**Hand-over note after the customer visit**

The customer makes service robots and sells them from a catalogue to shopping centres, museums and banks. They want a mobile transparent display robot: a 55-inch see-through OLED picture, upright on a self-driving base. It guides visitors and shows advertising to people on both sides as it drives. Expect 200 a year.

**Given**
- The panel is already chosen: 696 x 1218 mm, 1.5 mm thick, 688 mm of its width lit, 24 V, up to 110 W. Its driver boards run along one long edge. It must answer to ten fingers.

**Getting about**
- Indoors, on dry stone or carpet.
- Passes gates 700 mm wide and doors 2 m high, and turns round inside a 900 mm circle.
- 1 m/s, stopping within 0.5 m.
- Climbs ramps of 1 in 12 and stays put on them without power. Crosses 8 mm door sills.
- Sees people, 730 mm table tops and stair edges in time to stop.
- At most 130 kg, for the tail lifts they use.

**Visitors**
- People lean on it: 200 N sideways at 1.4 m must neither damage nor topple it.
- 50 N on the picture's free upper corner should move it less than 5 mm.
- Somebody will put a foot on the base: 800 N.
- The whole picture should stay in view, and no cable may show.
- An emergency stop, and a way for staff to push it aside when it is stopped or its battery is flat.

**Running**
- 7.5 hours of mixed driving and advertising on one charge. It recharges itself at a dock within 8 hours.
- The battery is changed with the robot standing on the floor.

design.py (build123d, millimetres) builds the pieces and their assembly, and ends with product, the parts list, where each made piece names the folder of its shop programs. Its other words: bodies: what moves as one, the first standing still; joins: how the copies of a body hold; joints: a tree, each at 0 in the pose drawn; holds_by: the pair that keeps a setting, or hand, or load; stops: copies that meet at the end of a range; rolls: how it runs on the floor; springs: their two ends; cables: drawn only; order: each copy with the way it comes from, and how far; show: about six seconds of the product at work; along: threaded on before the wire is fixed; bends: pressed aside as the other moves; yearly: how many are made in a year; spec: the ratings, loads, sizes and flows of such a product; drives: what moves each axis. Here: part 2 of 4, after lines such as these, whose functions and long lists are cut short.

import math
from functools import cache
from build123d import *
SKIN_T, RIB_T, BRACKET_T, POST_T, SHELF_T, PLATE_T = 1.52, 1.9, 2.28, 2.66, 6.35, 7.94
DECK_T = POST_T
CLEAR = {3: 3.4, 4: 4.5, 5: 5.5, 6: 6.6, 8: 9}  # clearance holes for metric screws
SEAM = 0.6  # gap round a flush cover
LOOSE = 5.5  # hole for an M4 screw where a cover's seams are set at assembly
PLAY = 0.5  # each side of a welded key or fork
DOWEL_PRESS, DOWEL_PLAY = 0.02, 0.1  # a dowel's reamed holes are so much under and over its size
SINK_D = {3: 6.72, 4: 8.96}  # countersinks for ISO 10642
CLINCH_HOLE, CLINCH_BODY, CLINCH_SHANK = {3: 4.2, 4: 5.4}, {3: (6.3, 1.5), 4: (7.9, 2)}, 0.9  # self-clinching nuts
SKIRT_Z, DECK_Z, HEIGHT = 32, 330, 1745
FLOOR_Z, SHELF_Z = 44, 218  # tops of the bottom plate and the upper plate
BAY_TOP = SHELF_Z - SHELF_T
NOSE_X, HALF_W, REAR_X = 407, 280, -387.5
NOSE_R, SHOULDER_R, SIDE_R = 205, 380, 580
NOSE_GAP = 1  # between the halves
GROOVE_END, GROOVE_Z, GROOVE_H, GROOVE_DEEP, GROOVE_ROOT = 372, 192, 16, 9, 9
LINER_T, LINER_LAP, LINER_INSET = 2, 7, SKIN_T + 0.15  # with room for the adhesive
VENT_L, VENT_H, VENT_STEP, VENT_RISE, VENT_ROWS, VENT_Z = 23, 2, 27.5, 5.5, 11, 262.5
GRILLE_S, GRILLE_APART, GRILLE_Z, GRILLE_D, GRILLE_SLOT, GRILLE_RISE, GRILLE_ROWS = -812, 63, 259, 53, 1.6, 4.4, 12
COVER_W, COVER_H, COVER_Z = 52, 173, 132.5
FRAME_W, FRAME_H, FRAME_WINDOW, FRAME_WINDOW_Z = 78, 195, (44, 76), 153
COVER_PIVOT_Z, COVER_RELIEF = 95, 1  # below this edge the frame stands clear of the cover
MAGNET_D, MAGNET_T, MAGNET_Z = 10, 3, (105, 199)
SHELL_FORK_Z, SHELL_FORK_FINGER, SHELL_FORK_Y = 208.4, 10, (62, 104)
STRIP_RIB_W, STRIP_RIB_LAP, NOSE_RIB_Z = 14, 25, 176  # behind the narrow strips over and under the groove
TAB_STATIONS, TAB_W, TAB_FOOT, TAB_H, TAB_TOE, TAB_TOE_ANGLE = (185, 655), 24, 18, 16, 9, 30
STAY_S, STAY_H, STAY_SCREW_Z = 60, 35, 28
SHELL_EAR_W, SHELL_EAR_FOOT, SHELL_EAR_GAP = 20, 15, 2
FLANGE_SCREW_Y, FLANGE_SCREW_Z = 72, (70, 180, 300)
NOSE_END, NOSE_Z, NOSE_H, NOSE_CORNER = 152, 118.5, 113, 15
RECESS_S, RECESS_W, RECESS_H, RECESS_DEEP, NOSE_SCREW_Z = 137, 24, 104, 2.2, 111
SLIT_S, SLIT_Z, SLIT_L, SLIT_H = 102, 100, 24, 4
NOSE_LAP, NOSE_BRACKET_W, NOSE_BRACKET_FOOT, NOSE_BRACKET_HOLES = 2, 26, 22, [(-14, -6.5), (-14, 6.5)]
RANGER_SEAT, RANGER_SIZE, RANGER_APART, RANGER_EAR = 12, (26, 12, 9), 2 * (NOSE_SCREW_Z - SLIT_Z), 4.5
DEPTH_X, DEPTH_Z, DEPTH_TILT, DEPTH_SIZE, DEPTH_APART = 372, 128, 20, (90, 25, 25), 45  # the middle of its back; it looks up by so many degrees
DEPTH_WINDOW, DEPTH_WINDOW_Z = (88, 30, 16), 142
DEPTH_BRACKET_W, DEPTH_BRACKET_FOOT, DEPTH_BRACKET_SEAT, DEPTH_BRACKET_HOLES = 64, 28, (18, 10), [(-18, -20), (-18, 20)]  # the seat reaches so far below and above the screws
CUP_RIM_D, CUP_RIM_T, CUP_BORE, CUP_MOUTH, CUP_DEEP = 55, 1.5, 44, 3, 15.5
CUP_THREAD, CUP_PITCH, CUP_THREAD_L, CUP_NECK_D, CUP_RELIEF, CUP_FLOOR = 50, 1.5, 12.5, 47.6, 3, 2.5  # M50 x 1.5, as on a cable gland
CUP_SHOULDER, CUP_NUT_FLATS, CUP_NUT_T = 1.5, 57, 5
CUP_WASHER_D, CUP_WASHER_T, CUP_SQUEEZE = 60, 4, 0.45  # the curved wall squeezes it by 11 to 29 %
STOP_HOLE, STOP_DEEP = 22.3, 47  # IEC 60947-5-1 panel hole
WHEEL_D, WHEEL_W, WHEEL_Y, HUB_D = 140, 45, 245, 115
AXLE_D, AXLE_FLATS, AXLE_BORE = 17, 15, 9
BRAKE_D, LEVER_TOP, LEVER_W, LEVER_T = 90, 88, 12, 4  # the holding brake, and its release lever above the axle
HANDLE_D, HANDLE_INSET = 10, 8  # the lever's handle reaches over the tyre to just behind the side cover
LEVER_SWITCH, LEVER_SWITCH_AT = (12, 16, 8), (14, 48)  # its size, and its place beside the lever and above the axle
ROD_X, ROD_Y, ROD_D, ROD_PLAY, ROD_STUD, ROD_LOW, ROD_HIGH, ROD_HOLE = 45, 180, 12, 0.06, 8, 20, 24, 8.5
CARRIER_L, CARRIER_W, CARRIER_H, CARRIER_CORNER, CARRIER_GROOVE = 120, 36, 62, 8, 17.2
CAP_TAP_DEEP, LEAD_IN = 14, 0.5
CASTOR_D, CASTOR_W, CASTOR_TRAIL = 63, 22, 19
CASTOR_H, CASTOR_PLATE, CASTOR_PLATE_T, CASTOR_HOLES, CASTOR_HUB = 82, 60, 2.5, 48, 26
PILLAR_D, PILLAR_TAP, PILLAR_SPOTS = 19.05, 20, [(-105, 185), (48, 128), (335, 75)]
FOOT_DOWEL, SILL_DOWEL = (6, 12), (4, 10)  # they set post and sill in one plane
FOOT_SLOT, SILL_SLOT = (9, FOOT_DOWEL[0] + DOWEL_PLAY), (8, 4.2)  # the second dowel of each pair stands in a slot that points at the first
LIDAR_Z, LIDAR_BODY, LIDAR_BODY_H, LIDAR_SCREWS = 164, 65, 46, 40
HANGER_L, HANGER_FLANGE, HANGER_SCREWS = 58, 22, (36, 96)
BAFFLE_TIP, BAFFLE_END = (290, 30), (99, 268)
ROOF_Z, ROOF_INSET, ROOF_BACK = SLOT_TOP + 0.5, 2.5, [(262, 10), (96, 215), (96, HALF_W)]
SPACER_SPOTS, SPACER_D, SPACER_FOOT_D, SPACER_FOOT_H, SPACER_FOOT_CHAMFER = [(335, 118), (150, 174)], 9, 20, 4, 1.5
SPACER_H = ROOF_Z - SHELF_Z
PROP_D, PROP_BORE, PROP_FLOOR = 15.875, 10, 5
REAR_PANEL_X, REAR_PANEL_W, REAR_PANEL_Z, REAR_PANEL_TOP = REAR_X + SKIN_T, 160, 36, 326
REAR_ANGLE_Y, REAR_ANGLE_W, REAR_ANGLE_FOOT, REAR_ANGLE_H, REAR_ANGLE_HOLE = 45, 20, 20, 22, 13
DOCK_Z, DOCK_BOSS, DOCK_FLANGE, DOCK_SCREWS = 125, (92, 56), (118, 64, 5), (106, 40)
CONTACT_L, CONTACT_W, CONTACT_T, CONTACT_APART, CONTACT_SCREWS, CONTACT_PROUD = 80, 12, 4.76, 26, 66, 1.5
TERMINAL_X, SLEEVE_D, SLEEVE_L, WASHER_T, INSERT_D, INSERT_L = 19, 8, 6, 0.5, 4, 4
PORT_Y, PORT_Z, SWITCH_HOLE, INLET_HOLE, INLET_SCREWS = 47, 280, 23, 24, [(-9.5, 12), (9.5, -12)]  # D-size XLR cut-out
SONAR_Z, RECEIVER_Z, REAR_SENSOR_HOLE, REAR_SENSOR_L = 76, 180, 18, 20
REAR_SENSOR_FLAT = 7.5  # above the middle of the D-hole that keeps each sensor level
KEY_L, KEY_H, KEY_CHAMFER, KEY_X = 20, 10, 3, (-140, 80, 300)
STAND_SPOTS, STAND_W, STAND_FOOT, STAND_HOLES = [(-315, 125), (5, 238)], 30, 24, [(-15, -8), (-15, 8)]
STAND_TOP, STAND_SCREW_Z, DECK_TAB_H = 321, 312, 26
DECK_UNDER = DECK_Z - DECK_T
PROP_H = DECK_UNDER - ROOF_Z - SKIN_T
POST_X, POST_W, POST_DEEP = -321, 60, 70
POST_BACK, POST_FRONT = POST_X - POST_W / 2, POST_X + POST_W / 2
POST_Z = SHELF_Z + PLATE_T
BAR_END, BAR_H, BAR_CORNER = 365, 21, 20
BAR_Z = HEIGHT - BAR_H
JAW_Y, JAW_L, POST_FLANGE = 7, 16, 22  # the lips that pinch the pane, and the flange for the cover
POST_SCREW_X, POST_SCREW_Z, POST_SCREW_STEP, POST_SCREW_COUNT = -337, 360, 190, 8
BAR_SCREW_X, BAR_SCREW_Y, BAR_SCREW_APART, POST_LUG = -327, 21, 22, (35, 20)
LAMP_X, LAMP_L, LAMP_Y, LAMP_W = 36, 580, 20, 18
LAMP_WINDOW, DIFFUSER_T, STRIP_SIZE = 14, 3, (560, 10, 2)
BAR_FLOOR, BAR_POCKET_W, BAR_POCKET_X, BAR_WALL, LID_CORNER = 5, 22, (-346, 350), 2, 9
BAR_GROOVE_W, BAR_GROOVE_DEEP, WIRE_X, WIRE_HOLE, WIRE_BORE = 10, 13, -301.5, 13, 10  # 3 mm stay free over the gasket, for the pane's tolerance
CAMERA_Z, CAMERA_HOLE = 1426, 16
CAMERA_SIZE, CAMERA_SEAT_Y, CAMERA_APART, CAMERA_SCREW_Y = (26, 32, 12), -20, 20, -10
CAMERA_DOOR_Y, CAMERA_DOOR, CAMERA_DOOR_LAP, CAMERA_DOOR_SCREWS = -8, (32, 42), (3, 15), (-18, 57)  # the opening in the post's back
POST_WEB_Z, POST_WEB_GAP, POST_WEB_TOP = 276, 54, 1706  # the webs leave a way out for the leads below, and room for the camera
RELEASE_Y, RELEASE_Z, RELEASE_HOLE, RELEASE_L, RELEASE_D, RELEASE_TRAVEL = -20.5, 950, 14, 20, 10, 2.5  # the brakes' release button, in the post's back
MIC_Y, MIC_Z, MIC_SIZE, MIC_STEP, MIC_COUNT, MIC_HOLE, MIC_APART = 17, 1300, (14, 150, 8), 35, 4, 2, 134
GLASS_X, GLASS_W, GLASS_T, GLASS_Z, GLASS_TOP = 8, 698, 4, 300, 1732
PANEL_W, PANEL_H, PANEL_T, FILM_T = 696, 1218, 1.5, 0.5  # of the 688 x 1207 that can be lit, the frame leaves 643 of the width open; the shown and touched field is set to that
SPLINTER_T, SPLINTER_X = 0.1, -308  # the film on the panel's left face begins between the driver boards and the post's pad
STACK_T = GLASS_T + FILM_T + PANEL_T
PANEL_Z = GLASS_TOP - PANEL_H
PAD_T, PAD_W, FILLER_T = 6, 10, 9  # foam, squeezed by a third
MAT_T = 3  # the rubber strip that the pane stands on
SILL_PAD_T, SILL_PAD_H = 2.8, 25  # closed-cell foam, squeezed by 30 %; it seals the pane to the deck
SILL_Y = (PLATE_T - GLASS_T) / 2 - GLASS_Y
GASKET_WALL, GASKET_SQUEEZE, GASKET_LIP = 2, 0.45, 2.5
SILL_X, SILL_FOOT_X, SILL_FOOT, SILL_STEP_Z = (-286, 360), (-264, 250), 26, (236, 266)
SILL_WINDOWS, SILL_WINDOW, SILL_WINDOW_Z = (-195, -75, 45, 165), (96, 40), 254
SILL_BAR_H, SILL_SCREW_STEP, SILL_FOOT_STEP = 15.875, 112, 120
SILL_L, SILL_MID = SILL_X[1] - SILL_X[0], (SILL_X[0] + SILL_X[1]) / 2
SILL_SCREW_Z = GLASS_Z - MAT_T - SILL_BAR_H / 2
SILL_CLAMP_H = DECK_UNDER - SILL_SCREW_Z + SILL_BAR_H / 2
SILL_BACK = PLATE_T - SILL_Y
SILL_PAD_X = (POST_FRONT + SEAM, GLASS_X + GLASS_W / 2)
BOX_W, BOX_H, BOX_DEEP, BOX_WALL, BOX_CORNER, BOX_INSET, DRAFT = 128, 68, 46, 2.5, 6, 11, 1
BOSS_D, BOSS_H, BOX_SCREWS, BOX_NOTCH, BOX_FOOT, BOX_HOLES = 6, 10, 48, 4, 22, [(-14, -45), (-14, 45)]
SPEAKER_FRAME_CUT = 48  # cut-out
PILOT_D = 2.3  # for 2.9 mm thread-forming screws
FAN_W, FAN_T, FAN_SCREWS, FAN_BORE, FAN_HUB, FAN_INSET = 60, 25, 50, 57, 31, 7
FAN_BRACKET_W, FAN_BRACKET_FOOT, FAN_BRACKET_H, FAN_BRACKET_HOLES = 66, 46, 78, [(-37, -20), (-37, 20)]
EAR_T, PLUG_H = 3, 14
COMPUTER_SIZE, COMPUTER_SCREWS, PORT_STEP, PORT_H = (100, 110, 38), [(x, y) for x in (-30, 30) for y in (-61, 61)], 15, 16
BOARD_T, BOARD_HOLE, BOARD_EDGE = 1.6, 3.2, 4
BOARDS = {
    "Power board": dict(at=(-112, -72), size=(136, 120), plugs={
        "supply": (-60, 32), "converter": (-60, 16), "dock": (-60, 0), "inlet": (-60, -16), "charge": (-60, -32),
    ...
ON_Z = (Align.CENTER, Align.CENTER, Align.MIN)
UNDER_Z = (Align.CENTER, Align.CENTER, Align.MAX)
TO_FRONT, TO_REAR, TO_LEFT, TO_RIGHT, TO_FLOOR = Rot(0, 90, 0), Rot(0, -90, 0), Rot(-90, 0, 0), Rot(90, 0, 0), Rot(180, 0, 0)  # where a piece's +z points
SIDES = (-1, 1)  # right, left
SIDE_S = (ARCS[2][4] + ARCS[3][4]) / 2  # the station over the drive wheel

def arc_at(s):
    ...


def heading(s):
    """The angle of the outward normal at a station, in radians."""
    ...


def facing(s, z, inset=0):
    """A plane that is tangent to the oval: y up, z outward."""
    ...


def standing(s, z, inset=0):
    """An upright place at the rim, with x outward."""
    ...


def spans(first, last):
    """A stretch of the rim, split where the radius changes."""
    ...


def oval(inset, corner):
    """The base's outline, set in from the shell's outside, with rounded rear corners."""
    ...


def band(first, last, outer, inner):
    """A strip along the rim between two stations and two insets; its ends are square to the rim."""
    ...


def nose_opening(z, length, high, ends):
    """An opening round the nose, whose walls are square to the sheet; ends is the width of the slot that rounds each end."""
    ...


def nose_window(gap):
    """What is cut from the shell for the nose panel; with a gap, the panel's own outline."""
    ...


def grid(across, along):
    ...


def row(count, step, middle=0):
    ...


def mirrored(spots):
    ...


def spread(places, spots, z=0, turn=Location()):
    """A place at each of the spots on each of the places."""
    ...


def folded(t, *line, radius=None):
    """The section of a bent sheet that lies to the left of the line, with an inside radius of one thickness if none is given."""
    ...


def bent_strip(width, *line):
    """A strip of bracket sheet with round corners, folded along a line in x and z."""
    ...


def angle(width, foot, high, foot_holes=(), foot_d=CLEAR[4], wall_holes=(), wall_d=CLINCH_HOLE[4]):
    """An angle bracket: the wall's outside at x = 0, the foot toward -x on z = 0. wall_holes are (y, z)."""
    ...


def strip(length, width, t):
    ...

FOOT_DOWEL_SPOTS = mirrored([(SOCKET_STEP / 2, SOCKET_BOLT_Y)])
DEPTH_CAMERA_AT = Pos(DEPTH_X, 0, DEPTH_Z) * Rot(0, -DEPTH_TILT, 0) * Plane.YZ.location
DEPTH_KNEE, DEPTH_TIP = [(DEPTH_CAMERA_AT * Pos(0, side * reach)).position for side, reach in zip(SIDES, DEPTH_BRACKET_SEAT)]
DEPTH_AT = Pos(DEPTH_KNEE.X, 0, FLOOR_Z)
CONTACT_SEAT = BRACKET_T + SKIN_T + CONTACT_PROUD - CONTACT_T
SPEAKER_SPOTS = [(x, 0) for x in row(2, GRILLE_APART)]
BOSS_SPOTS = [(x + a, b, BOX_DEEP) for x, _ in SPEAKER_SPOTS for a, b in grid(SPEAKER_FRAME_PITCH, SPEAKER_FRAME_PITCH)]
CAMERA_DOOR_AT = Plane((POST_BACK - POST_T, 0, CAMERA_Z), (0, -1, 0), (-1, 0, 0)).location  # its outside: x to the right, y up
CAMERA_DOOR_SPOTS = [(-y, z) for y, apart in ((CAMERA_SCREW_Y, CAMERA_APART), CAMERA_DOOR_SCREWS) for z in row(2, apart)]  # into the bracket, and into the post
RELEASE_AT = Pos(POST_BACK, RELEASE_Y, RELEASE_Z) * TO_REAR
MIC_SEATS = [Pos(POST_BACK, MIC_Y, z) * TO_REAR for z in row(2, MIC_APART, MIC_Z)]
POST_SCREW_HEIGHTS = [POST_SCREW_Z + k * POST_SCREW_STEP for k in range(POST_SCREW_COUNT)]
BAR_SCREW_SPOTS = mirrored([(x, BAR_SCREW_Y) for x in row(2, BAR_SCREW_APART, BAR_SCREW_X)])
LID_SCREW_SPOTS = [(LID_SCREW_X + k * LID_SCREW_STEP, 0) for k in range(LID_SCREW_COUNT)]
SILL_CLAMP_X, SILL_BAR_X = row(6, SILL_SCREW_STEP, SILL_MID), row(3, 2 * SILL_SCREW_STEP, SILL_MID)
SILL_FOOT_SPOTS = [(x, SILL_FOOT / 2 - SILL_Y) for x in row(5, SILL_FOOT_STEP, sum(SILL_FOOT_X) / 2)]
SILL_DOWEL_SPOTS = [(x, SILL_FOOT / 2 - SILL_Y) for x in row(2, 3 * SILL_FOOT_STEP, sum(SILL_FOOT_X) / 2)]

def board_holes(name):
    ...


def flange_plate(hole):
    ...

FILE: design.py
def make_shell_fork():
    """A rib behind the whole strip under the lidar slot. The strip is drawn to it in the welding jig, and its fork slides onto a front pillar."""
    (x, y), (tip, back), half = PILLAR_SPOTS[-1], SHELL_FORK_Y, PILLAR_D / 2 + PLAY
    with BuildPart() as fork:
        with BuildSketch():
            add(oval(SKIN_T + STRIP_RIB_W / 2, SKIN_T))
            with Locations((x - half - SHELL_FORK_FINGER, tip)):
                Rectangle(NOSE_X, back - tip, align=(Align.MIN, Align.MIN), mode=Mode.INTERSECT)
            add(band(NOSE_GAP, GROOVE_END + STRIP_RIB_LAP, SKIN_T, SKIN_T + STRIP_RIB_W))
            with Locations((x, tip)):
                SlotCenterToCenter(2 * (y - tip + 1), 2 * half, rotation=90, mode=Mode.SUBTRACT)
                RegularPolygon(half + KEY_CHAMFER, 4, mode=Mode.SUBTRACT)  # lead-in
        extrude(amount=RIB_T / 2, both=True)
    return fork.part


def make_nose_rib():
    """Holds the narrow strip over the nose panel to its radius, and backs it against knocks."""
    with BuildPart() as rib:
        with BuildSketch():
            add(band(NOSE_GAP, NOSE_END + STRIP_RIB_LAP, SKIN_T, SKIN_T + STRIP_RIB_W))
        extrude(amount=RIB_T / 2, both=True)
    return rib.part


def make_shell_tab():
    """Rests on the bottom plate and sets the shell's height; its turned-up toe rides onto the plate's edge."""
    toe = Vector(-TAB_TOE, 0).rotate(Axis.Z, -TAB_TOE_ANGLE)
    return bent_strip(TAB_W, (toe.X - TAB_FOOT, toe.Y), (-TAB_FOOT, 0), (0, 0), (0, TAB_H))


def make_shell_ear():
    """Welded by the edge of its foot. Its screw is reached from outside, through the opening of the nose panel or of the side cover."""
    return angle(SHELL_EAR_W, SHELL_EAR_FOOT, STAY_H - SHELL_EAR_GAP, wall_holes=[(0, STAY_SCREW_Z - SHELL_EAR_GAP)], wall_d=LOOSE)


def make_shell_stay():
    return angle(NOSE_BRACKET_W, NOSE_BRACKET_FOOT, STAY_H, NOSE_BRACKET_HOLES, wall_holes=[(0, STAY_SCREW_Z)])


def cover_outline():
    with BuildSketch() as outline:
        SlotOverall(COVER_H - 2 * SEAM, COVER_W - 2 * SEAM, rotation=90)
    return outline.sketch


def frame_outline():
    with BuildSketch() as relief:
        SlotOverall(COVER_H + 2 * COVER_RELIEF, COVER_W + 2 * COVER_RELIEF, rotation=90)
        with Locations((0, COVER_PIVOT_Z - COVER_Z)):
            Rectangle(FRAME_W, FRAME_H, align=(Align.CENTER, Align.MAX), mode=Mode.INTERSECT)
        fillet(relief.vertices().group_by(Axis.Y)[-1], 1)
    with BuildSketch() as outline:
        RectangleRounded(FRAME_W, FRAME_H, 20)
        add(relief.sketch, mode=Mode.SUBTRACT)
        with Locations((0, FRAME_WINDOW_Z - COVER_Z)):
            RectangleRounded(*FRAME_WINDOW, 10, mode=Mode.SUBTRACT)
        with Locations([(0, z - COVER_Z) for z in MAGNET_Z]):
            Circle(MAGNET_D / 2 + 0.15, mode=Mode.SUBTRACT)
    return outline.sketch


def rolled_panel(outline, inset):
    """A flat outline, rolled to the side of the oval."""
    with BuildPart() as panel:
        with BuildSketch():
            add(band(SIDE_S - FRAME_W, SIDE_S + FRAME_W, inset, inset + SKIN_T))
        extrude(amount=FRAME_H, both=True)
        with BuildSketch(facing(SIDE_S, 0)):
            add(outline)
        extrude(amount=6 * SKIN_T, both=True, mode=Mode.INTERSECT)
    return panel.part


def make_side_cover():
    """Held by two magnets. A thumb on its lower end (40 N) tips its top out; behind it lie the handle of the brake's release lever and a screw of the shell."""
    return rolled_panel(cover_outline(), 0)


def make_cover_frame():
    return rolled_panel(frame_outline(), SKIN_T)


def along_rim(half, first, last, corner=0):
    """A section, given by its upper half (x outward from the rim), swept between two stations; corner rounds its inner edges."""
    with BuildPart() as swept:
        for a, b in spans(first, last):
            with BuildSketch(Plane(standing(a, 0) * TO_RIGHT)) as section:
                Polygon(*half, *[(x, -y) for x, y in reversed(half)], align=None)
                if corner:
                    fillet(section.vertices().group_by(Axis.X)[0], corner)
            revolve(axis=Axis((*arc_at((a + b) / 2)[0], 0), (0, 0, 1)), revolution_arc=math.degrees(heading(b) - heading(a)))
    return swept.part


def groove():
    return along_rim([(0, GROOVE_H / 2), (-LINER_INSET, GROOVE_H / 2), (-GROOVE_DEEP, GROOVE_ROOT / 2)], 0, GROOVE_END, 1)


def make_groove_liner():
    """Bonded behind the lower opening of a shell half, where it forms the groove."""
    lap, back = GROOVE_H / 2 + LINER_LAP, -LINER_INSET - LINER_T
    with BuildPart() as liner:
        add(along_rim([(-LINER_INSET, lap), (back, lap)], NOSE_GAP / 2, GROOVE_END + LINER_LAP))
        add(along_rim([(back, GROOVE_H / 2 + LINER_T * 0.7), (-GROOVE_DEEP - LINER_T, GROOVE_ROOT / 2 + LINER_T * 0.7)], NOSE_GAP / 2, GROOVE_END + LINER_T, 1 + LINER_T))
        add(groove(), mode=Mode.SUBTRACT)
    return liner.part


def make_nose_panel():
    """Covers the depth camera and the two forward range sensors."""
    with BuildPart() as panel:
        with Locations((NOSE_X - NOSE_R, 0, NOSE_Z)):
            Cylinder(NOSE_R, NOSE_H, rotation=(0, 0, 180))
            Hole(NOSE_R - SKIN_T)
        add(nose_window(SEAM), mode=Mode.INTERSECT)
        with BuildSketch(*[facing(side * RECESS_S, NOSE_Z) for side in SIDES]):
            SlotOverall(RECESS_H, RECESS_W, rotation=90)
        with BuildSketch(*[facing(side * SLIT_S, SLIT_Z) for side in SIDES]):
            SlotOverall(SLIT_L, SLIT_H)
        extrude(amount=-8 * SKIN_T, mode=Mode.SUBTRACT)
        add(nose_opening(DEPTH_WINDOW_Z, *DEPTH_WINDOW), mode=Mode.SUBTRACT)  # the depth camera's window
    return panel.part


def make_nose_lug():
    """Welded behind the nose panel, where it is the floor of the screw's recess."""
    with BuildPart() as lug:
        with BuildSketch():
            SlotOverall(RECESS_H + 2 * NOSE_LAP, RECESS_W + 2 * NOSE_LAP, rotation=90)
        extrude(amount=BRACKET_T)
        with Locations((0, NOSE_SCREW_Z - NOSE_Z)):
            Hole(LOOSE / 2)
    return lug.part


def make_nose_bracket():
    """Two hold the nose panel by their upper hole, and two a range sensor by both."""
    heights = row(2, RANGER_APART, SLIT_Z - FLOOR_Z)
    return angle(NOSE_BRACKET_W, NOSE_BRACKET_FOOT, heights[1] + 10, NOSE_BRACKET_HOLES, wall_holes=[(0, z) for z in heights])


def make_depth_camera_bracket():
    """Its seat leans back, so that the camera sees table tops as well as the floor."""
    knee, tip = DEPTH_KNEE - DEPTH_AT.position, DEPTH_TIP - DEPTH_AT.position
    with BuildPart() as bracket:
        add(bent_strip(DEPTH_BRACKET_W, (-DEPTH_BRACKET_FOOT, 0), (0, 0), (0, knee.Z), (tip.X, tip.Z)))
        with Locations(DEPTH_BRACKET_HOLES):
            Hole(CLEAR[4] / 2, 2 * BRACKET_T)
        with Locations(spread([DEPTH_AT.inverse() * DEPTH_CAMERA_AT], [(x, 0) for x in row(2, DEPTH_APART)])):
            Hole(CLEAR[3] / 2, 2 * BRACKET_T)
    return bracket.part


def make_stop_cup():
    """Sinks the stop button's collar into the shell. Latched, the head still stands 10.5 above the rim, where fingers twist it free."""
    back, neck, thread = -CUP_DEEP - CUP_FLOOR, CUP_NECK_D / 2, CUP_THREAD / 2
    with BuildPart() as cup:
        with BuildSketch(Plane.XZ):
            Polygon((STOP_HOLE / 2, back), (neck - LEAD_IN, back), (neck, back + LEAD_IN), (neck, -CUP_THREAD_L), (thread, thread - neck - CUP_THREAD_L), (thread, -CUP_SHOULDER - CUP_RELIEF),
                    (neck, -CUP_SHOULDER - CUP_RELIEF), (neck, -CUP_SHOULDER), (thread, -CUP_SHOULDER), (thread, 0),
                    (CUP_RIM_D / 2, 0), (CUP_RIM_D / 2, CUP_RIM_T - LEAD_IN), (CUP_RIM_D / 2 - LEAD_IN, CUP_RIM_T),
                    (CUP_BORE / 2 + CUP_MOUTH, CUP_RIM_T), (CUP_BORE / 2, CUP_RIM_T - CUP_MOUTH), (CUP_BORE / 2, -CUP_DEEP), (STOP_HOLE / 2, -CUP_DEEP), align=None)
        revolve(axis=Axis.Z)
    return cup.part


def make_cup_washer():
    """Seats the flat nut on the curved wall."""
    return ring(CUP_THREAD + 0.4, CUP_WASHER_D, 0, CUP_WASHER_T)


def deck_half(side):
    """Lies on the sill, two stands and two props. With its shell off and two screws out, it comes away sideways and bares the boards."""
    with BuildPart() as deck:
        with BuildSketch():
            add(oval(SKIN_T + SEAM, SKIN_T))
            with Locations((0, side * (HALF_W + SEAM / 2))):
                Rectangle(3 * NOSE_X, 2 * HALF_W, mode=Mode.INTERSECT)
            with Locations((POST_X, 0)):
                RectangleRounded(POST_W + 2 * SEAM, POST_DEEP + 2 * SEAM, 2 * POST_T + SEAM, mode=Mode.SUBTRACT)
            with Locations((GLASS_X, SILL_BACK - PLATE_T / 2)):  # flush with the sill's jaws, against their foam
                RectangleRounded(GLASS_W + 5, PLATE_T, 1.5, mode=Mode.SUBTRACT)
        extrude(amount=DECK_T)
    return deck.part


def make_right_deck():
    return deck_half(-1)


def make_left_deck():
    return deck_half(1)


def make_deck_tab():
    return angle(STAND_W, STAND_FOOT, DECK_TAB_H, wall_holes=[(0, DECK_UNDER - STAND_SCREW_Z)], wall_d=LOOSE)


def make_deck_key():
    """Welded on edge under a deck half. Three lie beside the sill and take a push on the pane; one holds the shell's rib at the nose."""
    with BuildPart() as key:
        with BuildSketch() as outline:
            Rectangle(KEY_L, KEY_H, align=(Align.CENTER, Align.MAX))
            chamfer(outline.vertices().group_by(Axis.Y)[0], KEY_CHAMFER)
        extrude(amount=BRACKET_T / 2, both=True)
    return key.part


def make_deck_stand():
    """Four carry the deck; two more, in the lower bay, carry the clips of the motors' leads."""
    return angle(STAND_W, STAND_FOOT, STAND_TOP - SHELF_Z, STAND_HOLES, wall_holes=[(0, STAND_SCREW_Z - SHELF_Z)])


# ---------------------------------------------------------------- lidar slot

def make_lidar_hanger():
    half, high = LIDAR_BODY / 2 + BRACKET_T + 1, BAY_TOP - LIDAR_Z
    with BuildPart() as hanger:
        with BuildSketch(Plane.YZ):
            add(folded(BRACKET_T, (half + HANGER_FLANGE, high), (half, high), (half, 0), (-half, 0), (-half, high), (-half - HANGER_FLANGE, high)))
        extrude(amount=HANGER_L / 2, both=True)
        ends = hanger.edges().filter_by(Axis.Z).group_by(Axis.Y)
        fillet(ends[0] + ends[-1], 3)
        with Locations(grid(*HANGER_SCREWS)):
            Hole(CLEAR[4] / 2)
        with Locations(grid(LIDAR_SCREWS, LIDAR_SCREWS)):
            Hole(CLEAR[3] / 2)
    return hanger.part


def make_slot_baffle():
    """The slot's black back wall: a vee to the slot's ends, which leave the lidar 261 of its 270 degrees."""
    (tip_x, tip_y), (end_x, end_y) = BAFFLE_TIP, BAFFLE_END
    with BuildPart() as baffle:
        with BuildSketch():
            add(folded(SKIN_T, (end_x, -end_y), (tip_x, -tip_y), (tip_x, tip_y), (end_x, end_y)))
        extrude(amount=SPACER_H - SEAM)
    return baffle.part


def make_slot_roof():
    with BuildPart() as roof:
        with BuildSketch():
            add(oval(ROOF_INSET, 10))
            Polygon((NOSE_X, HALF_W), *reversed(ROOF_BACK), *[(x, -y) for x, y in ROOF_BACK], (NOSE_X, -HALF_W), align=None, mode=Mode.INTERSECT)
        extrude(amount=SKIN_T)
        with Locations(mirrored(SPACER_SPOTS)):
            Hole(CLEAR[4] / 2)
    return roof.part


def make_slot_post():
    with BuildPart() as post:
        Cylinder(SPACER_FOOT_D / 2, SPACER_FOOT_H, align=ON_Z)
        chamfer(post.edges().group_by(Axis.Z)[-1], SPACER_FOOT_CHAMFER)
        Cylinder(SPACER_D / 2, SPACER_H, align=ON_Z)
        Hole(CLEAR[4] / 2)
    return post.part


def make_deck_prop():
    """Stands over a slot post, on the roof, and carries the front of the deck. The roof's screw is driven down its bore."""
    with BuildPart() as prop:
        Cylinder(PROP_D / 2, PROP_H, align=ON_Z)
        chamfer(prop.edges().filter_by(GeomType.CIRCLE), LEAD_IN)
        with Locations((0, 0, PROP_H)):
            CounterBoreHole(CLEAR[4] / 2, PROP_BORE / 2, PROP_H - PROP_FLOOR)
    return prop.part


# ---------------------------------------------------------------- rear panel

def d_shape(radius, flat):
    """A circle with a flat on top, so far from its middle."""
    with BuildSketch() as shape:
        Circle(radius)
        split(bisect_by=Plane.XZ.offset(-flat), keep=Keep.TOP)
    return shape.sketch


def make_rear_panel():
    with BuildPart() as panel:
        with BuildSketch():
            with Locations((0, (REAR_PANEL_Z + REAR_PANEL_TOP) / 2)):
                RectangleRounded(REAR_PANEL_W, REAR_PANEL_TOP - REAR_PANEL_Z, 3)
            with Locations((0, DOCK_Z)):
                RectangleRounded(DOCK_BOSS[0] + SEAM, DOCK_BOSS[1] + SEAM, 6, mode=Mode.SUBTRACT)
            with Locations((0, SONAR_Z), (0, RECEIVER_Z)):
                add(d_shape(REAR_SENSOR_HOLE / 2, REAR_SENSOR_FLAT), mode=Mode.SUBTRACT)
        extrude(amount=-BRACKET_T)
        for d, spots in ((SWITCH_HOLE, [(PORT_Y, PORT_Z)]), (INLET_HOLE, [(-PORT_Y, PORT_Z)]),
                         (CLEAR[4], [(side * REAR_ANGLE_Y, z + REAR_ANGLE_HOLE) for side in SIDES for z in (FLOOR_Z, SHELF_Z)]),
                         (CLINCH_HOLE[4], [(side * FLANGE_SCREW_Y, z) for side in SIDES for z in FLANGE_SCREW_Z]),
                         (CLEAR[3], [(x, DOCK_Z + y) for x, y in grid(*DOCK_SCREWS)] + [(x - PORT_Y, PORT_Z + y) for x, y in INLET_SCREWS])):
            with Locations(spots):
                Hole(d / 2)
    return panel.part


def make_rear_angle():
    return angle(REAR_ANGLE_W, REAR_ANGLE_FOOT, REAR_ANGLE_H, [(-REAR_ANGLE_HOLE, 0)], wall_holes=[(0, REAR_ANGLE_HOLE)])


def make_contact_block():
    """Insulates the two dock contacts from the panel."""
    with BuildPart() as block:
        with BuildSketch():
            RectangleRounded(*DOCK_FLANGE[:2], 4)
        extrude(amount=-DOCK_FLANGE[2])
        with BuildSketch():
            RectangleRounded(*DOCK_BOSS, 6)
        extrude(amount=BRACKET_T + SKIN_T)
        chamfer(block.edges().group_by(Axis.Z)[-1], LEAD_IN)
        with BuildSketch(Plane.XY.offset(CONTACT_SEAT)):
            with GridLocations(0, CONTACT_APART, 1, 2):
                SlotOverall(CONTACT_L + SEAM, CONTACT_W + SEAM)
        extrude(amount=CONTACT_T, mode=Mode.SUBTRACT)
        with Locations(grid(CONTACT_SCREWS, CONTACT_APART)):
            Hole(CLEAR[4] / 2)
        with Locations([(TERMINAL_X, y) for y in row(2, CONTACT_APART)]):  # a sleeve leads each contact's current to its terminal, metal on metal
            Hole((SLEEVE_D + SEAM) / 2)
        with Locations(grid(*DOCK_SCREWS)):
            Hole(INSERT_D / 2)
    return block.part


def make_dock_contact():
    with BuildPart() as contact:
        with BuildSketch():
            SlotOverall(CONTACT_L, CONTACT_W)
        extrude(amount=CONTACT_T)
        with Locations([(x, 0) for x in (*row(2, CONTACT_SCREWS), TERMINAL_X)]):
            Hole(4 / 2)  # M4
    return contact.part

# ---------------------------------------------------------------- speakers, fans and boards

def box_outside():
    """The box from the front: its drafted outside, the pilots for the speakers' screws, and the hollows of two columns."""
    with BuildPart() as outside:
        with BuildSketch():
            RectangleRounded(BOX_W, BOX_H, BOX_CORNER)
        extrude(amount=BOX_DEEP, taper=DRAFT)
        fillet(outside.edges().group_by(Axis.Z)[-1], 1 + BOX_WALL)
        with Locations(BOSS_SPOTS):
            Cone(PILOT_D / 2 - 0.1, PILOT_D / 2, BOSS_H, align=UNDER_Z, mode=Mode.SUBTRACT)
        with Locations([(0, y, BOX_DEEP) for y in row(2, BOX_SCREWS)]):
            Cone(PILOT_D / 2, PILOT_D / 2 + 0.4, BOX_DEEP - BOSS_H, align=UNDER_Z, mode=Mode.SUBTRACT)
    return outside.part


def make_speaker_box():
    """A chamber for each speaker, moulded open at the back, where its bracket shuts it."""
    roof, wide = BOX_DEEP - BOX_WALL, (BOX_W - 2.6 * BOX_WALL) / 2
    with BuildPart() as chamber:
        with BuildSketch():
            RectangleRounded(wide, BOX_H - 2 * BOX_WALL, BOX_CORNER - BOX_WALL)
        extrude(amount=roof, taper=DRAFT)
        fillet(chamber.edges().group_by(Axis.Z)[-1], 1)
    with BuildPart() as box:
        add(box_outside())
        with GridLocations(BOX_W - 2 * BOX_WALL - wide, 0, 2, 1):
            add(chamber.part, mode=Mode.SUBTRACT)
        with GridLocations(0, BOX_SCREWS, 1, 2):  # columns for the bracket's screws
            Cone(BOSS_D / 2, BOSS_D / 2 + 0.5, roof, align=ON_Z)
            Cone(PILOT_D / 2, PILOT_D / 2 - 0.1, BOSS_H, align=ON_Z, mode=Mode.SUBTRACT)
        with Locations(BOSS_SPOTS):
            Cone(BOSS_D / 2, BOSS_D / 2 + 0.2, BOSS_H, align=UNDER_Z)
        add(box_outside(), mode=Mode.INTERSECT)
        with Locations(SPEAKER_SPOTS):
            Hole(SPEAKER_FRAME_CUT / 2)
        with BuildSketch():  # notches for the leads
            with Locations([(x, BOX_H / 2 - BOX_WALL / 2) for x, _ in SPEAKER_SPOTS]):
                Rectangle(BOX_NOTCH + 2, 3 * BOX_WALL)
        extrude(amount=BOX_NOTCH, taper=10, mode=Mode.SUBTRACT)
    return box.part


def make_speaker_bracket():
    z = GRILLE_Z - SHELF_Z
    return angle(BOX_W, BOX_FOOT, z + BOX_H / 2, BOX_HOLES, wall_holes=[(0, up) for up in row(2, BOX_SCREWS, z)], wall_d=CLEAR[3])


def make_fan_bracket():
    z = VENT_Z - SHELF_Z
    with BuildPart() as bracket:
        add(angle(FAN_BRACKET_W, FAN_BRACKET_FOOT, FAN_BRACKET_H, FAN_BRACKET_HOLES, wall_holes=[(y, z + up) for y, up in grid(FAN_SCREWS, FAN_SCREWS)]))
        with Locations(Plane.YZ * Pos(0, z)):
            Hole(FAN_BORE / 2)
    return bracket.part


def bare_board(name):
    with BuildPart() as board:
        with BuildSketch():
            RectangleRounded(*BOARDS[name]["size"], 2)
        extrude(amount=BOARD_T)
        with Locations(board_holes(name)):
            Hole(BOARD_HOLE / 2)
    return board.part


def make_power_board():
    return bare_board("Power board")


def make_motion_board():
    return bare_board("Motion board")


# ---------------------------------------------------------------- post, sill and top bar

def make_post():
    """A channel that is open toward the robot's left; its lip backs the pane, and welded webs close its right half to a tube. Built at its height above the floor."""
    back = POST_DEEP / 2 - POST_T
    with BuildPart() as post:
        with BuildSketch(Plane.XY.offset(POST_Z)):
            add(folded(POST_T, (POST_BACK + POST_FLANGE, back), (POST_BACK, back), (POST_BACK, -POST_DEEP / 2), (POST_FRONT, -POST_DEEP / 2), (POST_FRONT, -JAW_Y), (POST_FRONT - JAW_L, -JAW_Y)))
        extrude(amount=BAR_Z - POST_Z)
        with Locations((BAR_SCREW_X, back, BAR_Z)):  # notch for the cover's lug
            Box(POST_LUG[0] + 1, 3 * POST_T, PLATE_T + 4, align=UNDER_Z, mode=Mode.SUBTRACT)
        with Locations(Pos(POST_X, -POST_DEEP / 2, CAMERA_Z) * TO_RIGHT):
            Hole(CAMERA_HOLE / 2, 2 * POST_T)
        with Locations([Pos(POST_SCREW_X, back, z) * TO_LEFT for z in POST_SCREW_HEIGHTS]):
            Hole(CLINCH_HOLE[4] / 2, 2 * POST_T)
        with Locations(RELEASE_AT):
            Hole(RELEASE_HOLE / 2, 2 * POST_T)
        with Locations(MIC_SEATS):
            CounterSinkHole(CLEAR[3] / 2, SINK_D[3] / 2, 2 * POST_T, 90)
        with Locations([Pos(POST_BACK, MIC_Y, z) * TO_REAR for z in row(MIC_COUNT, MIC_STEP, MIC_Z)]):
            Hole(MIC_HOLE / 2, 2 * POST_T)
        with BuildSketch(Plane.YZ.offset(POST_BACK)):  # the camera goes in and comes out here
            with Locations((CAMERA_DOOR_Y, CAMERA_Z)):
                RectangleRounded(*CAMERA_DOOR, 3)
        extrude(amount=POST_T, mode=Mode.SUBTRACT)
        with Locations(spread([CAMERA_DOOR_AT], CAMERA_DOOR_SPOTS[2:], -POST_T)):
            Hole(3 / 2, 2 * POST_T)  # M3
    return post.part


def post_web(length):
    """Spans from the post's lip to its back. The tube that it closes takes the twist of a push on the pane's free edge."""
    with BuildPart() as web:
        Box(length, POST_W - POST_T - JAW_L, POST_T, align=Align.MIN)
    return web.part


def make_lower_post_web():
    return post_web(CAMERA_Z - POST_WEB_GAP / 2 - POST_WEB_Z)


def make_upper_post_web():
    return post_web(POST_WEB_TOP - CAMERA_Z - POST_WEB_GAP / 2)


def make_post_foot():
    with BuildPart() as foot:
        add(flange_plate(CLEAR[8]))
        with BuildSketch():
            with Locations(FOOT_DOWEL_SPOTS[0]):
                Circle((FOOT_DOWEL[0] + DOWEL_PLAY) / 2)
            with Locations(FOOT_DOWEL_SPOTS[1]):
                SlotOverall(*FOOT_SLOT, rotation=90)
        extrude(amount=PLATE_T, mode=Mode.SUBTRACT)
        chamfer(foot.edges().group_by(Axis.Z)[0].filter_by(lambda e: min((e.center() - Vector(spot)).length for spot in FOOT_DOWEL_SPOTS) < FOOT_DOWEL[0]), LEAD_IN)
    return foot.part


def make_post_cover():
    with BuildPart() as cover:
        with BuildSketch(Plane.XY.offset(DECK_Z + SEAM)):
            add(folded(POST_T, (POST_FRONT - JAW_L, JAW_Y), (POST_FRONT, JAW_Y), (POST_FRONT, POST_DEEP / 2), (POST_BACK + POST_T, POST_DEEP / 2)))
        extrude(amount=BAR_Z - DECK_Z - SEAM)
        with Locations([Pos(POST_SCREW_X, POST_DEEP / 2, z) * TO_LEFT for z in POST_SCREW_HEIGHTS]):
            CounterSinkHole(CLEAR[4] / 2, SINK_D[4] / 2, 2 * POST_T, 90)
    return cover.part


def make_post_lug():
    """Welded in the top of the post and of its cover; the bar's screws tie the two together."""
    with BuildPart() as lug:
        with BuildSketch():
            with Locations((0, POST_DEEP / 2 - POST_T - POST_LUG[1] / 2 - BAR_SCREW_Y)):
                RectangleRounded(*POST_LUG, 1)
        extrude(amount=-PLATE_T)
        with GridLocations(BAR_SCREW_APART, 0, 2, 1):
            Hole(5 / 2)  # M5
    return lug.part


def make_camera_bracket():
    x, up = POST_BACK - POST_X, CAMERA_SCREW_Y - CAMERA_SEAT_Y
    return angle(CAMERA_SIZE[1], CAMERA_SIZE[0] / 2 - x, up + 6, [(x, y) for y in row(2, CAMERA_APART)], CLEAR[3], [(y, up) for y in row(2, CAMERA_APART)], CLINCH_HOLE[3])


def make_camera_door():
    """Carries the camera on its bracket; with two screws out, the three come out of the post's back together."""
    with BuildPart() as door:
        with BuildSketch():
            with Locations((-CAMERA_DOOR_Y, 0)):
                RectangleRounded(*[size + 2 * lap for size, lap in zip(CAMERA_DOOR, CAMERA_DOOR_LAP)], 5)
        extrude(amount=-POST_T)
        with Locations(CAMERA_DOOR_SPOTS):
            CounterSinkHole(CLEAR[3] / 2, SINK_D[3] / 2, counter_sink_angle=90)
    return door.part


def make_sill():
    """A beam along the middle of the base: it carries the pane and props the deck. Built at its height above the floor."""
    with BuildPart() as sill:
        with BuildSketch(Plane.YZ.offset(SILL_X[0])):
            add(folded(POST_T, (-SILL_Y - POST_T, DECK_UNDER), (-SILL_Y - POST_T, SHELF_Z), (SILL_FOOT - SILL_Y - POST_T, SHELF_Z)))
        extrude(amount=SILL_L)
        with BuildSketch(Plane.XZ):
            for end, foot, top in zip(SILL_X, SILL_FOOT_X, SILL_STEP_Z):  # steps over the post's foot and the slot's roof
                with Locations((end, SHELF_Z)):
                    RectangleRounded(2 * abs(end - foot), 2 * (top - SHELF_Z), 5)
            with Locations([(x, SILL_WINDOW_Z) for x in SILL_WINDOWS]):  # for cables and air
                RectangleRounded(*SILL_WINDOW, 8)
        extrude(amount=SILL_FOOT, both=True, mode=Mode.SUBTRACT)
        with Locations([Pos(x, 0, SILL_SCREW_Z) * TO_RIGHT for x in SILL_BAR_X]):
            Hole(CLEAR[5] / 2)
        with Locations([(x, y, SHELF_Z) for x, y in SILL_FOOT_SPOTS]):
            Hole(CLEAR[5] / 2, 2 * POST_T)
        with Locations(Pos(*SILL_DOWEL_SPOTS[0], SHELF_Z) * TO_FLOOR):
            CounterSinkHole((SILL_DOWEL[0] + DOWEL_PLAY) / 2, (SILL_DOWEL[0] + DOWEL_PLAY) / 2 + LEAD_IN, 2 * POST_T, 90)
        with BuildSketch(Plane.XY.offset(SHELF_Z)):
            with Locations(SILL_DOWEL_SPOTS[1]):
                SlotOverall(*SILL_SLOT)
        extrude(amount=POST_T, mode=Mode.SUBTRACT)
    return sill.part


def make_sill_bar():
    """The pane stands on it; its thickness sets the squeeze of the two pads."""
    with BuildPart() as bar:
        Box(SILL_L, SILL_BAR_H, PLATE_T, align=ON_Z)
        with Locations([(x - SILL_MID, 0) for x in SILL_CLAMP_X + SILL_BAR_X]):
            Hole(5 / 2)  # M5
    return bar.part


def make_sill_clamp():
    """The pane's second jaw; its top edge props the deck on the left of the slot."""
    with BuildPart() as clamp:
        with BuildSketch():
            with Locations((0, (SILL_CLAMP_H - SILL_BAR_H) / 2)):
                RectangleRounded(SILL_L, SILL_CLAMP_H, 3)
        extrude(amount=SHELF_T)
        with Locations([(x - SILL_MID, 0) for x in SILL_CLAMP_X]):
            Hole(CLEAR[5] / 2)
    return clamp.part


def make_setting_strip():
    return strip(SILL_L - 6, PLATE_T - 1, MAT_T)


def make_sill_pad():
    return strip(SILL_PAD_X[1] - SILL_PAD_X[0], SILL_PAD_H, SILL_PAD_T)


def make_front_post_pad():
    return strip(BAR_Z - DECK_Z - 4, PAD_W, PAD_T)


def make_back_post_pad():
    return strip(BAR_Z - PANEL_Z - 4, PAD_W, PAD_T)


def make_filler_pad():
    """Below the panel, where the bare glass is thinner."""
    return strip(PANEL_Z - DECK_Z - 4, PAD_W, FILLER_T)


def gasket_section():
    """A channel whose two lips grip the pane's top edge; the edge lies on y = 0."""
    outer, lip, wall, low = BAR_GROOVE_W / 2, STACK_T / 2 - GASKET_SQUEEZE, STACK_T / 2 + 0.2, BAR_Z + 0.5 - GLASS_TOP
    half = [(wall, 0), (wall, low + GASKET_LIP + 1), (lip, low + GASKET_LIP), (lip, low), (outer, low), (outer, GASKET_WALL - 1.5), (outer - 1, GASKET_WALL)]
    return half + [(-x, y) for x, y in reversed(half)]


def make_top_gasket():
    with BuildPart() as gasket:
        with BuildSketch(Plane.YZ):
            Polygon(*gasket_section(), align=None)
        extrude(amount=PANEL_W / 2, both=True)
    return gasket.part


def bar_outline(inset, rear_corner):
    with BuildSketch() as outline:
        with Locations(((POST_BACK + BAR_END) / 2, 0)):
            Rectangle(BAR_END - POST_BACK - 2 * inset, POST_DEEP - 2 * inset)
        fillet(outline.vertices().group_by(Axis.X)[-1], BAR_CORNER - inset)
        fillet(outline.vertices().group_by(Axis.X)[0], rear_corner)
    return outline.sketch


def make_top_bar():
    """Holds the pane's top edge in a groove, with a lamp channel on each side. The groove lines it up with the pane before its screws are tightened."""
    with BuildPart() as bar:
        with BuildSketch():
            add(bar_outline(0, 2 * POST_T))
        extrude(amount=BAR_H)
        with BuildSketch(Plane.XY.offset(BAR_H)):  # rebate for the lid
            add(bar_outline(BAR_WALL, LID_CORNER))
        extrude(amount=-POST_T, mode=Mode.SUBTRACT)
        with BuildSketch(Plane.XY.offset(BAR_FLOOR)):  # lamp channels
            with Locations(mirrored([(sum(BAR_POCKET_X) / 2, LAMP_Y)])):
                SlotOverall(BAR_POCKET_X[1] - BAR_POCKET_X[0], BAR_POCKET_W)
        extrude(amount=BAR_H, mode=Mode.SUBTRACT)
        for width, deep in ((LAMP_W, DIFFUSER_T), (LAMP_WINDOW, BAR_FLOOR)):  # seats and windows of the diffusers
            with BuildSketch():
                with Locations(mirrored([(LAMP_X, LAMP_Y)])):
                    SlotCenterToCenter(LAMP_L - LAMP_W, width)
            extrude(amount=deep, mode=Mode.SUBTRACT)
        with BuildSketch():
            with Locations((GLASS_X, 0)):
                SlotCenterToCenter(GLASS_W, BAR_GROOVE_W)
        extrude(amount=BAR_GROOVE_DEEP, mode=Mode.SUBTRACT)
        for d, spots in ((CLEAR[5], BAR_SCREW_SPOTS), (WIRE_HOLE, mirrored([(WIRE_X, LAMP_Y)])), (3, LID_SCREW_SPOTS)):
            with Locations(spots):
                Hole(d / 2)
    return bar.part


def make_bar_lid():
    with BuildPart() as lid:
        with BuildSketch():
            add(bar_outline(BAR_WALL + 0.25, LID_CORNER))
        extrude(amount=-POST_T)
        with Locations(LID_SCREW_SPOTS):
            CounterSinkHole(CLEAR[3] / 2, SINK_D[3] / 2, counter_sink_angle=90)
    return lid.part


def make_diffuser():
    with BuildPart() as diffuser:
        with BuildSketch():
            SlotOverall(LAMP_L - 1, LAMP_W - 0.4)
        extrude(amount=DIFFUSER_T)
    return diffuser.part


# ---------------------------------------------------------------- bought: hub motor (axis z, outward; the tyre's middle at z = 0)

STATOR_D, STATOR_W, STATOR_TEETH, YOKE_D, POLES = 94, 20, 24, 66, 20
TOOTH_W, COIL_W, BACK_IRON = 5, (8.5, 11), 4  # a coil widens from the yoke to the tooth's tip
HUB_BORE, HUB_FACE, HUB_WALL, HUB_BOSS = 107, 21, 4, 42
BEARING_OD, BEARING_W, BEARING_Z = 35, 10, (-24, 8)  # 6003-2RS
AXLE_END, AXLE_SHOULDER = ROD_Y - CARRIER_W / 2 - 3 - WHEEL_Y, ROD_Y + CARRIER_W / 2 - WHEEL_Y
COVER_FACE = -HUB_FACE + HUB_WALL
COVER_BOSS, BRAKE_BACK, DISC_T = BEARING_Z[0] - 2, AXLE_SHOULDER + 1, 3
LEVER_Z = BRAKE_BACK + 8


def ring(bore, outside, z, high):
    with BuildPart() as part:
        with Locations((0, 0, z)):
            Cylinder(outside / 2, high, align=ON_Z)
        Hole(bore / 2)
    return part.part


def make_motor_axle():
    with BuildPart() as axle:
        with Locations((0, 0, AXLE_END)):
            Cylinder(AXLE_D / 2, BEARING_Z[1] + BEARING_W - AXLE_END, align=ON_Z)
        chamfer(axle.edges().filter_by(GeomType.CIRCLE), LEAD_IN)
        with Locations((0, 0, BEARING_Z[0] + BEARING_W)):  # collar between the bearings
            Cylinder(AXLE_D / 2 + 2.5, BEARING_Z[1] - BEARING_Z[0] - BEARING_W, align=ON_Z)
        with Locations([(0, side * (AXLE_FLATS + AXLE_D) / 2, AXLE_END) for side in SIDES]):  # flats
            Box(AXLE_D, AXLE_D, AXLE_SHOULDER - AXLE_END, align=ON_Z, mode=Mode.SUBTRACT)
        with Locations((0, 0, AXLE_END)):  # the lead is potted in this bore
            Cylinder(AXLE_BORE / 2, -AXLE_END - STATOR_W / 4, align=ON_Z, mode=Mode.SUBTRACT)
    return axle.part


def make_motor_stator():
    with BuildPart() as stator:
        with BuildSketch():
            Circle(YOKE_D / 2)
            with PolarLocations((YOKE_D + STATOR_D) / 4, STATOR_TEETH):
                Rectangle((STATOR_D - YOKE_D) / 2 + 2, TOOTH_W)
            with PolarLocations(STATOR_D / 2, STATOR_TEETH):
                Rectangle(4, 10)
            Circle(STATOR_D / 2, mode=Mode.INTERSECT)
            Circle(YOKE_D / 2 - 6, mode=Mode.SUBTRACT)
        extrude(amount=STATOR_W / 2, both=True)
        Cylinder(YOKE_D / 2 - 6, 6)  # web
        Hole(AXLE_D / 2 + 2.5)
    return stator.part


def make_motor_winding():
    inner, outer = YOKE_D / 2 + 0.5, STATOR_D / 2 - 2.5
    with BuildPart() as winding:
        with BuildSketch():
            with PolarLocations(0, STATOR_TEETH):  # a coil round each tooth
                Polygon((inner, -COIL_W[0] / 2), (outer, -COIL_W[1] / 2), (outer, COIL_W[1] / 2), (inner, COIL_W[0] / 2), align=None)
        extrude(amount=(STATOR_W + 7) / 2, both=True)
        with PolarLocations((inner + outer) / 2, STATOR_TEETH):
            Box(outer - inner, TOOTH_W, STATOR_W, mode=Mode.SUBTRACT)
        add(ring(2 * inner - 3, 2 * inner + 3, -STATOR_W / 2 - 3, 2))  # the ring that links the coils
    return winding.part


def make_motor_magnets():
    """N35H magnets, bonded into a ring of mild steel."""
    with BuildPart() as magnets:
        with BuildSketch():
            Circle(HUB_BORE / 2 - BACK_IRON)
            Circle(STATOR_D / 2 + 0.6, mode=Mode.SUBTRACT)
            with PolarLocations(STATOR_D / 2, POLES):
                Rectangle(8, 1.5, mode=Mode.SUBTRACT)
        extrude(amount=STATOR_W / 2, both=True)
        add(ring(HUB_BORE - 2 * BACK_IRON, HUB_BORE, -STATOR_W / 2, STATOR_W))  # back iron
    return magnets.part


def make_motor_hub():
    seat, inside = BEARING_Z[1] + BEARING_W, HUB_FACE - HUB_WALL
    with BuildPart() as hub:
        with BuildSketch(Plane.XZ):
            Polygon((0, HUB_FACE), (0, seat + 1), (BEARING_OD / 2 - 2, seat + 1), (BEARING_OD / 2 - 2, seat), (BEARING_OD / 2, seat), (BEARING_OD / 2, BEARING_Z[1]), (HUB_BOSS / 2, BEARING_Z[1]),
                    (HUB_BOSS / 2, inside), (HUB_BORE / 2, inside), (HUB_BORE / 2, COVER_FACE), (HUB_D / 2, COVER_FACE), (HUB_D / 2, HUB_FACE), align=None)
        revolve(axis=Axis.Z)
        with BuildSketch(Plane.XY.offset(HUB_FACE)):  # grooves between the spokes
            with PolarLocations(HUB_D / 2 - 17, 6, 90):
                SlotOverall(30, 4)
        extrude(amount=-2, mode=Mode.SUBTRACT)
    return hub.part


def make_motor_cover():
    low, high = BEARING_Z[0], BEARING_Z[0] + BEARING_W
    with BuildPart() as cover:
        with BuildSketch(Plane.XZ):
            Polygon((AXLE_D / 2 + 3.5, low - 2), (HUB_BOSS / 2, low - 2), (HUB_BOSS / 2 + 4, -HUB_FACE), (HUB_D / 2, -HUB_FACE), (HUB_D / 2, COVER_FACE), (HUB_BORE / 2, COVER_FACE),
                    (HUB_BORE / 2, COVER_FACE + 2), (HUB_BORE / 2 - 3, COVER_FACE + 2), (HUB_BORE / 2 - 3, COVER_FACE), (HUB_BOSS / 2, COVER_FACE), (HUB_BOSS / 2, high),
                    (BEARING_OD / 2, high), (BEARING_OD / 2, low), (AXLE_D / 2 + 3.5, low), align=None)
        revolve(axis=Axis.Z)
        with Locations((0, 0, -HUB_FACE)):  # heads of the cover's screws
            with PolarLocations(HUB_D / 2 - 3, 6):
                Cylinder(2.5, 2, align=UNDER_Z)
    return cover.part


def make_brake():
    """Keyed to the axle. Springs pinch the disc between armature and end plate until the coil draws the armature back."""
    r, front, disc = BRAKE_D / 2, COVER_BOSS + 2, COVER_BOSS - 0.5
    with BuildPart() as brake:
        with BuildSketch(Plane.XZ):
            Polygon((AXLE_D / 2, BRAKE_BACK), (r - 1, BRAKE_BACK), (r, BRAKE_BACK + 1), (r, front), (HUB_BOSS / 2 + 6, front), (HUB_BOSS / 2 + 6, disc), (r - 3, disc),
                    (r - 3, disc - DISC_T - 0.4), (AXLE_D / 2, disc - DISC_T - 0.4), align=None)
        revolve(axis=Axis.Z)
        with BuildSketch(Plane.XY.offset(LEVER_Z)):
            with Locations((0, -(r + LEVER_TOP - 2) / 2)):
                RectangleRounded(LEVER_W, LEVER_TOP - r + 2, 1)
        extrude(amount=LEVER_T / 2, both=True)
        with Locations((0, LEVER_W / 2 - LEVER_TOP, LEVER_Z)):
            Cylinder(HANDLE_D / 2, HALF_W - HANDLE_INSET - WHEEL_Y - LEVER_Z, align=ON_Z)
        fillet(brake.edges().group_by(Axis.Z)[-1], 2)
        with Locations((LEVER_SWITCH_AT[0], -LEVER_SWITCH_AT[1], LEVER_Z)):
            Box(*LEVER_SWITCH)
    return brake.part


def make_brake_disc():
    """Its hub is splined to the motor's side cover."""
    with BuildPart() as disc:
        add(ring(AXLE_D + 7, BRAKE_D - 8, COVER_BOSS - 0.7 - DISC_T, DISC_T))
        add(ring(AXLE_D + 7, HUB_BOSS, COVER_BOSS - DISC_T, DISC_T))
    return disc.part


def make_bearing_inner_ring():
    return ring(AXLE_D, AXLE_D + 5.8, 0, BEARING_W)


def make_bearing_outer_ring():
    """With its balls and seals."""
    return ring(AXLE_D + 6, BEARING_OD, 0, BEARING_W)


def make_encoder_ring():
    return ring(HUB_BOSS, HUB_BOSS + 8, COVER_FACE, 4)


def make_encoder_board():
    """The encoder's read head and the Hall sensors, on the stator's web."""
    with BuildPart() as board:
        add(ring(AXLE_D + 10, YOKE_D - 14, -3 - BOARD_T, BOARD_T))
        with Locations((HUB_BOSS / 2 + 1, 0, -3 - BOARD_T)):
            Box(5, 8, -COVER_FACE - 8 - BOARD_T, align=UNDER_Z)
    return board.part


def make_tyre():
    with BuildPart() as tyre:
        Cylinder(WHEEL_D / 2, WHEEL_W)
        fillet(tyre.edges().filter_by(GeomType.CIRCLE), 7)
        for z in row(2, WHEEL_W / 3):  # tread grooves
            add(ring(WHEEL_D - 3, WHEEL_D + 2, z - 1, 2), mode=Mode.SUBTRACT)
        Hole(HUB_D / 2)
    return tyre.part


# ---------------------------------------------------------------- bought: castor (the plate's top at z = 0, the wheel trails toward -x)

RACE_D, RACE_H, FORK_T, CASTOR_AXLE = 40, 8, 2, 6
CASTOR_WHEEL_AT = Pos(-CASTOR_TRAIL, 0, CASTOR_D / 2 - CASTOR_H) * TO_RIGHT
CROWN_Z = -CASTOR_PLATE_T - RACE_H


def make_castor_plate():
    with BuildPart() as plate:
        with BuildSketch():
            RectangleRounded(CASTOR_PLATE, CASTOR_PLATE, 6)
            with Locations(grid(CASTOR_HOLES, CASTOR_HOLES)):
                Circle(CLEAR[6] / 2, mode=Mode.SUBTRACT)
        extrude(amount=-CASTOR_PLATE_T)
        with Locations((0, 0, -CASTOR_PLATE_T)):  # upper ball race and king pin
            Cone(RACE_D / 2 - 2, RACE_D / 2 - 5, RACE_H / 2 - 0.1, align=UNDER_Z)
            Cylinder(4, RACE_H + FORK_T + 0.1, align=UNDER_Z)
        with Locations((0, 0, CROWN_Z - FORK_T - 0.1)):
            Cylinder(6, 2, align=UNDER_Z)
    return plate.part


def make_castor_fork():
    with BuildPart() as fork:
        with BuildSketch(Plane.YZ):  # a crown and two legs
            with Locations((0, CROWN_Z - CASTOR_H)):
                RectangleRounded(CASTOR_HUB + 2 * FORK_T, 2 * CASTOR_H, 2 * FORK_T)
                RectangleRounded(CASTOR_HUB, 2 * (CASTOR_H - FORK_T), FORK_T, mode=Mode.SUBTRACT)
        extrude(amount=CASTOR_D, both=True)
        with BuildSketch(Plane.XZ):
            axle = CASTOR_D / 2 - CASTOR_H
            Polygon((RACE_D / 2, CROWN_Z), (-RACE_D / 2, CROWN_Z), (-CASTOR_TRAIL - 8, axle), (-CASTOR_TRAIL + 7, axle - 3), (RACE_D / 2, CROWN_Z - 8), align=None)
            with Locations((-CASTOR_TRAIL, axle)):
                Circle(8)
        extrude(amount=CASTOR_D, both=True, mode=Mode.INTERSECT)
        with Locations((0, 0, CROWN_Z)):  # lower ball race
            Cone(RACE_D / 2, RACE_D / 2 - 2, RACE_H / 2, align=ON_Z)
        Hole(4.1)
        with Locations(CASTOR_WHEEL_AT):
            Cylinder(CASTOR_AXLE / 2, CASTOR_HUB + 2 * FORK_T)
            with Locations([(0, 0, z) for z in row(2, CASTOR_HUB + 2 * FORK_T + 3)]):  # the riveted axle's heads
                Cylinder(5, 3)
    return fork.part


def make_castor_wheel():
    with BuildPart() as wheel:
        with Locations(CASTOR_WHEEL_AT):
            Cylinder(CASTOR_D / 2, CASTOR_W)
        fillet(wheel.edges().filter_by(GeomType.CIRCLE), 4)
        with Locations([CASTOR_WHEEL_AT * Pos(0, 0, z) for z in row(2, CASTOR_W)]):
            Cylinder(CASTOR_D / 2 - 9, 8, mode=Mode.SUBTRACT)
        with Locations(CASTOR_WHEEL_AT):
            Cylinder(8, CASTOR_HUB - 0.4)
            Hole(CASTOR_AXLE / 2 + 0.1)
    return wheel.part


# ---------------------------------------------------------------- bought: display

SOURCE_X, SOURCE_W, TOUCH_Z = -326, 26, 440  # the panel's driver edge and the touch controller, inside the post


def make_glass():
    with BuildPart() as glass:
        Box(GLASS_W, GLASS_T, GLASS_TOP - GLASS_Z, align=(Align.CENTER, Align.MIN, Align.MIN))
        fillet(glass.edges().filter_by(Axis.Y), 2)
    return glass.part


def make_touch_film():
    corner = (Align.CENTER, Align.MIN, Align.MIN)
    with BuildPart() as film:
        Box(PANEL_W, FILM_T, PANEL_H, align=corner)
        with Locations((SOURCE_X - GLASS_X, 0, TOUCH_Z - PANEL_Z)):  # tail and controller
            Box(SOURCE_W, FILM_T, PANEL_Z - TOUCH_Z, align=corner)
            Box(SOURCE_W, 7, 50, align=corner)
    return film.part


def make_oled_panel():
    corner = (Align.CENTER, Align.MIN, Align.MIN)
    with BuildPart() as panel:
        Box(PANEL_W, PANEL_T, PANEL_H, align=corner)
        with Locations((SOURCE_X - GLASS_X, PANEL_T, 20)):  # source boards, folded back, and the flat cable's socket
            Box(SOURCE_W, 3, PANEL_H - 60, align=corner)
            Box(SOURCE_W, 14, 8, align=corner)
    return panel.part


def make_splinter_film():
    """Bonded over the panel's left face, to hold its splinters."""
    with BuildPart() as film:
        Box(GLASS_X + PANEL_W / 2 - SPLINTER_X, SPLINTER_T, PANEL_H, align=Align.MIN)
    return film.part


def make_led_strip():
    with BuildPart() as lamp:
        Box(*STRIP_SIZE, align=UNDER_Z)
    return lamp.part


# ---------------------------------------------------------------- bought: sensors, sound and air

def make_lidar_body():
    with BuildPart() as body:
        with BuildSketch():
            RectangleRounded(LIDAR_BODY, LIDAR_BODY, 8)
        extrude(amount=LIDAR_BODY_H)
        with Locations([Pos(-LIDAR_BODY / 2, y, PORT_H) * TO_REAR for y in row(2, 24)]):  # supply and network plugs
            Cylinder(6, PLUG_H, align=ON_Z)
        with Locations(grid(LIDAR_SCREWS, LIDAR_SCREWS)):
            Cylinder(3 / 2, 8, align=ON_Z, mode=Mode.SUBTRACT)
    return body.part
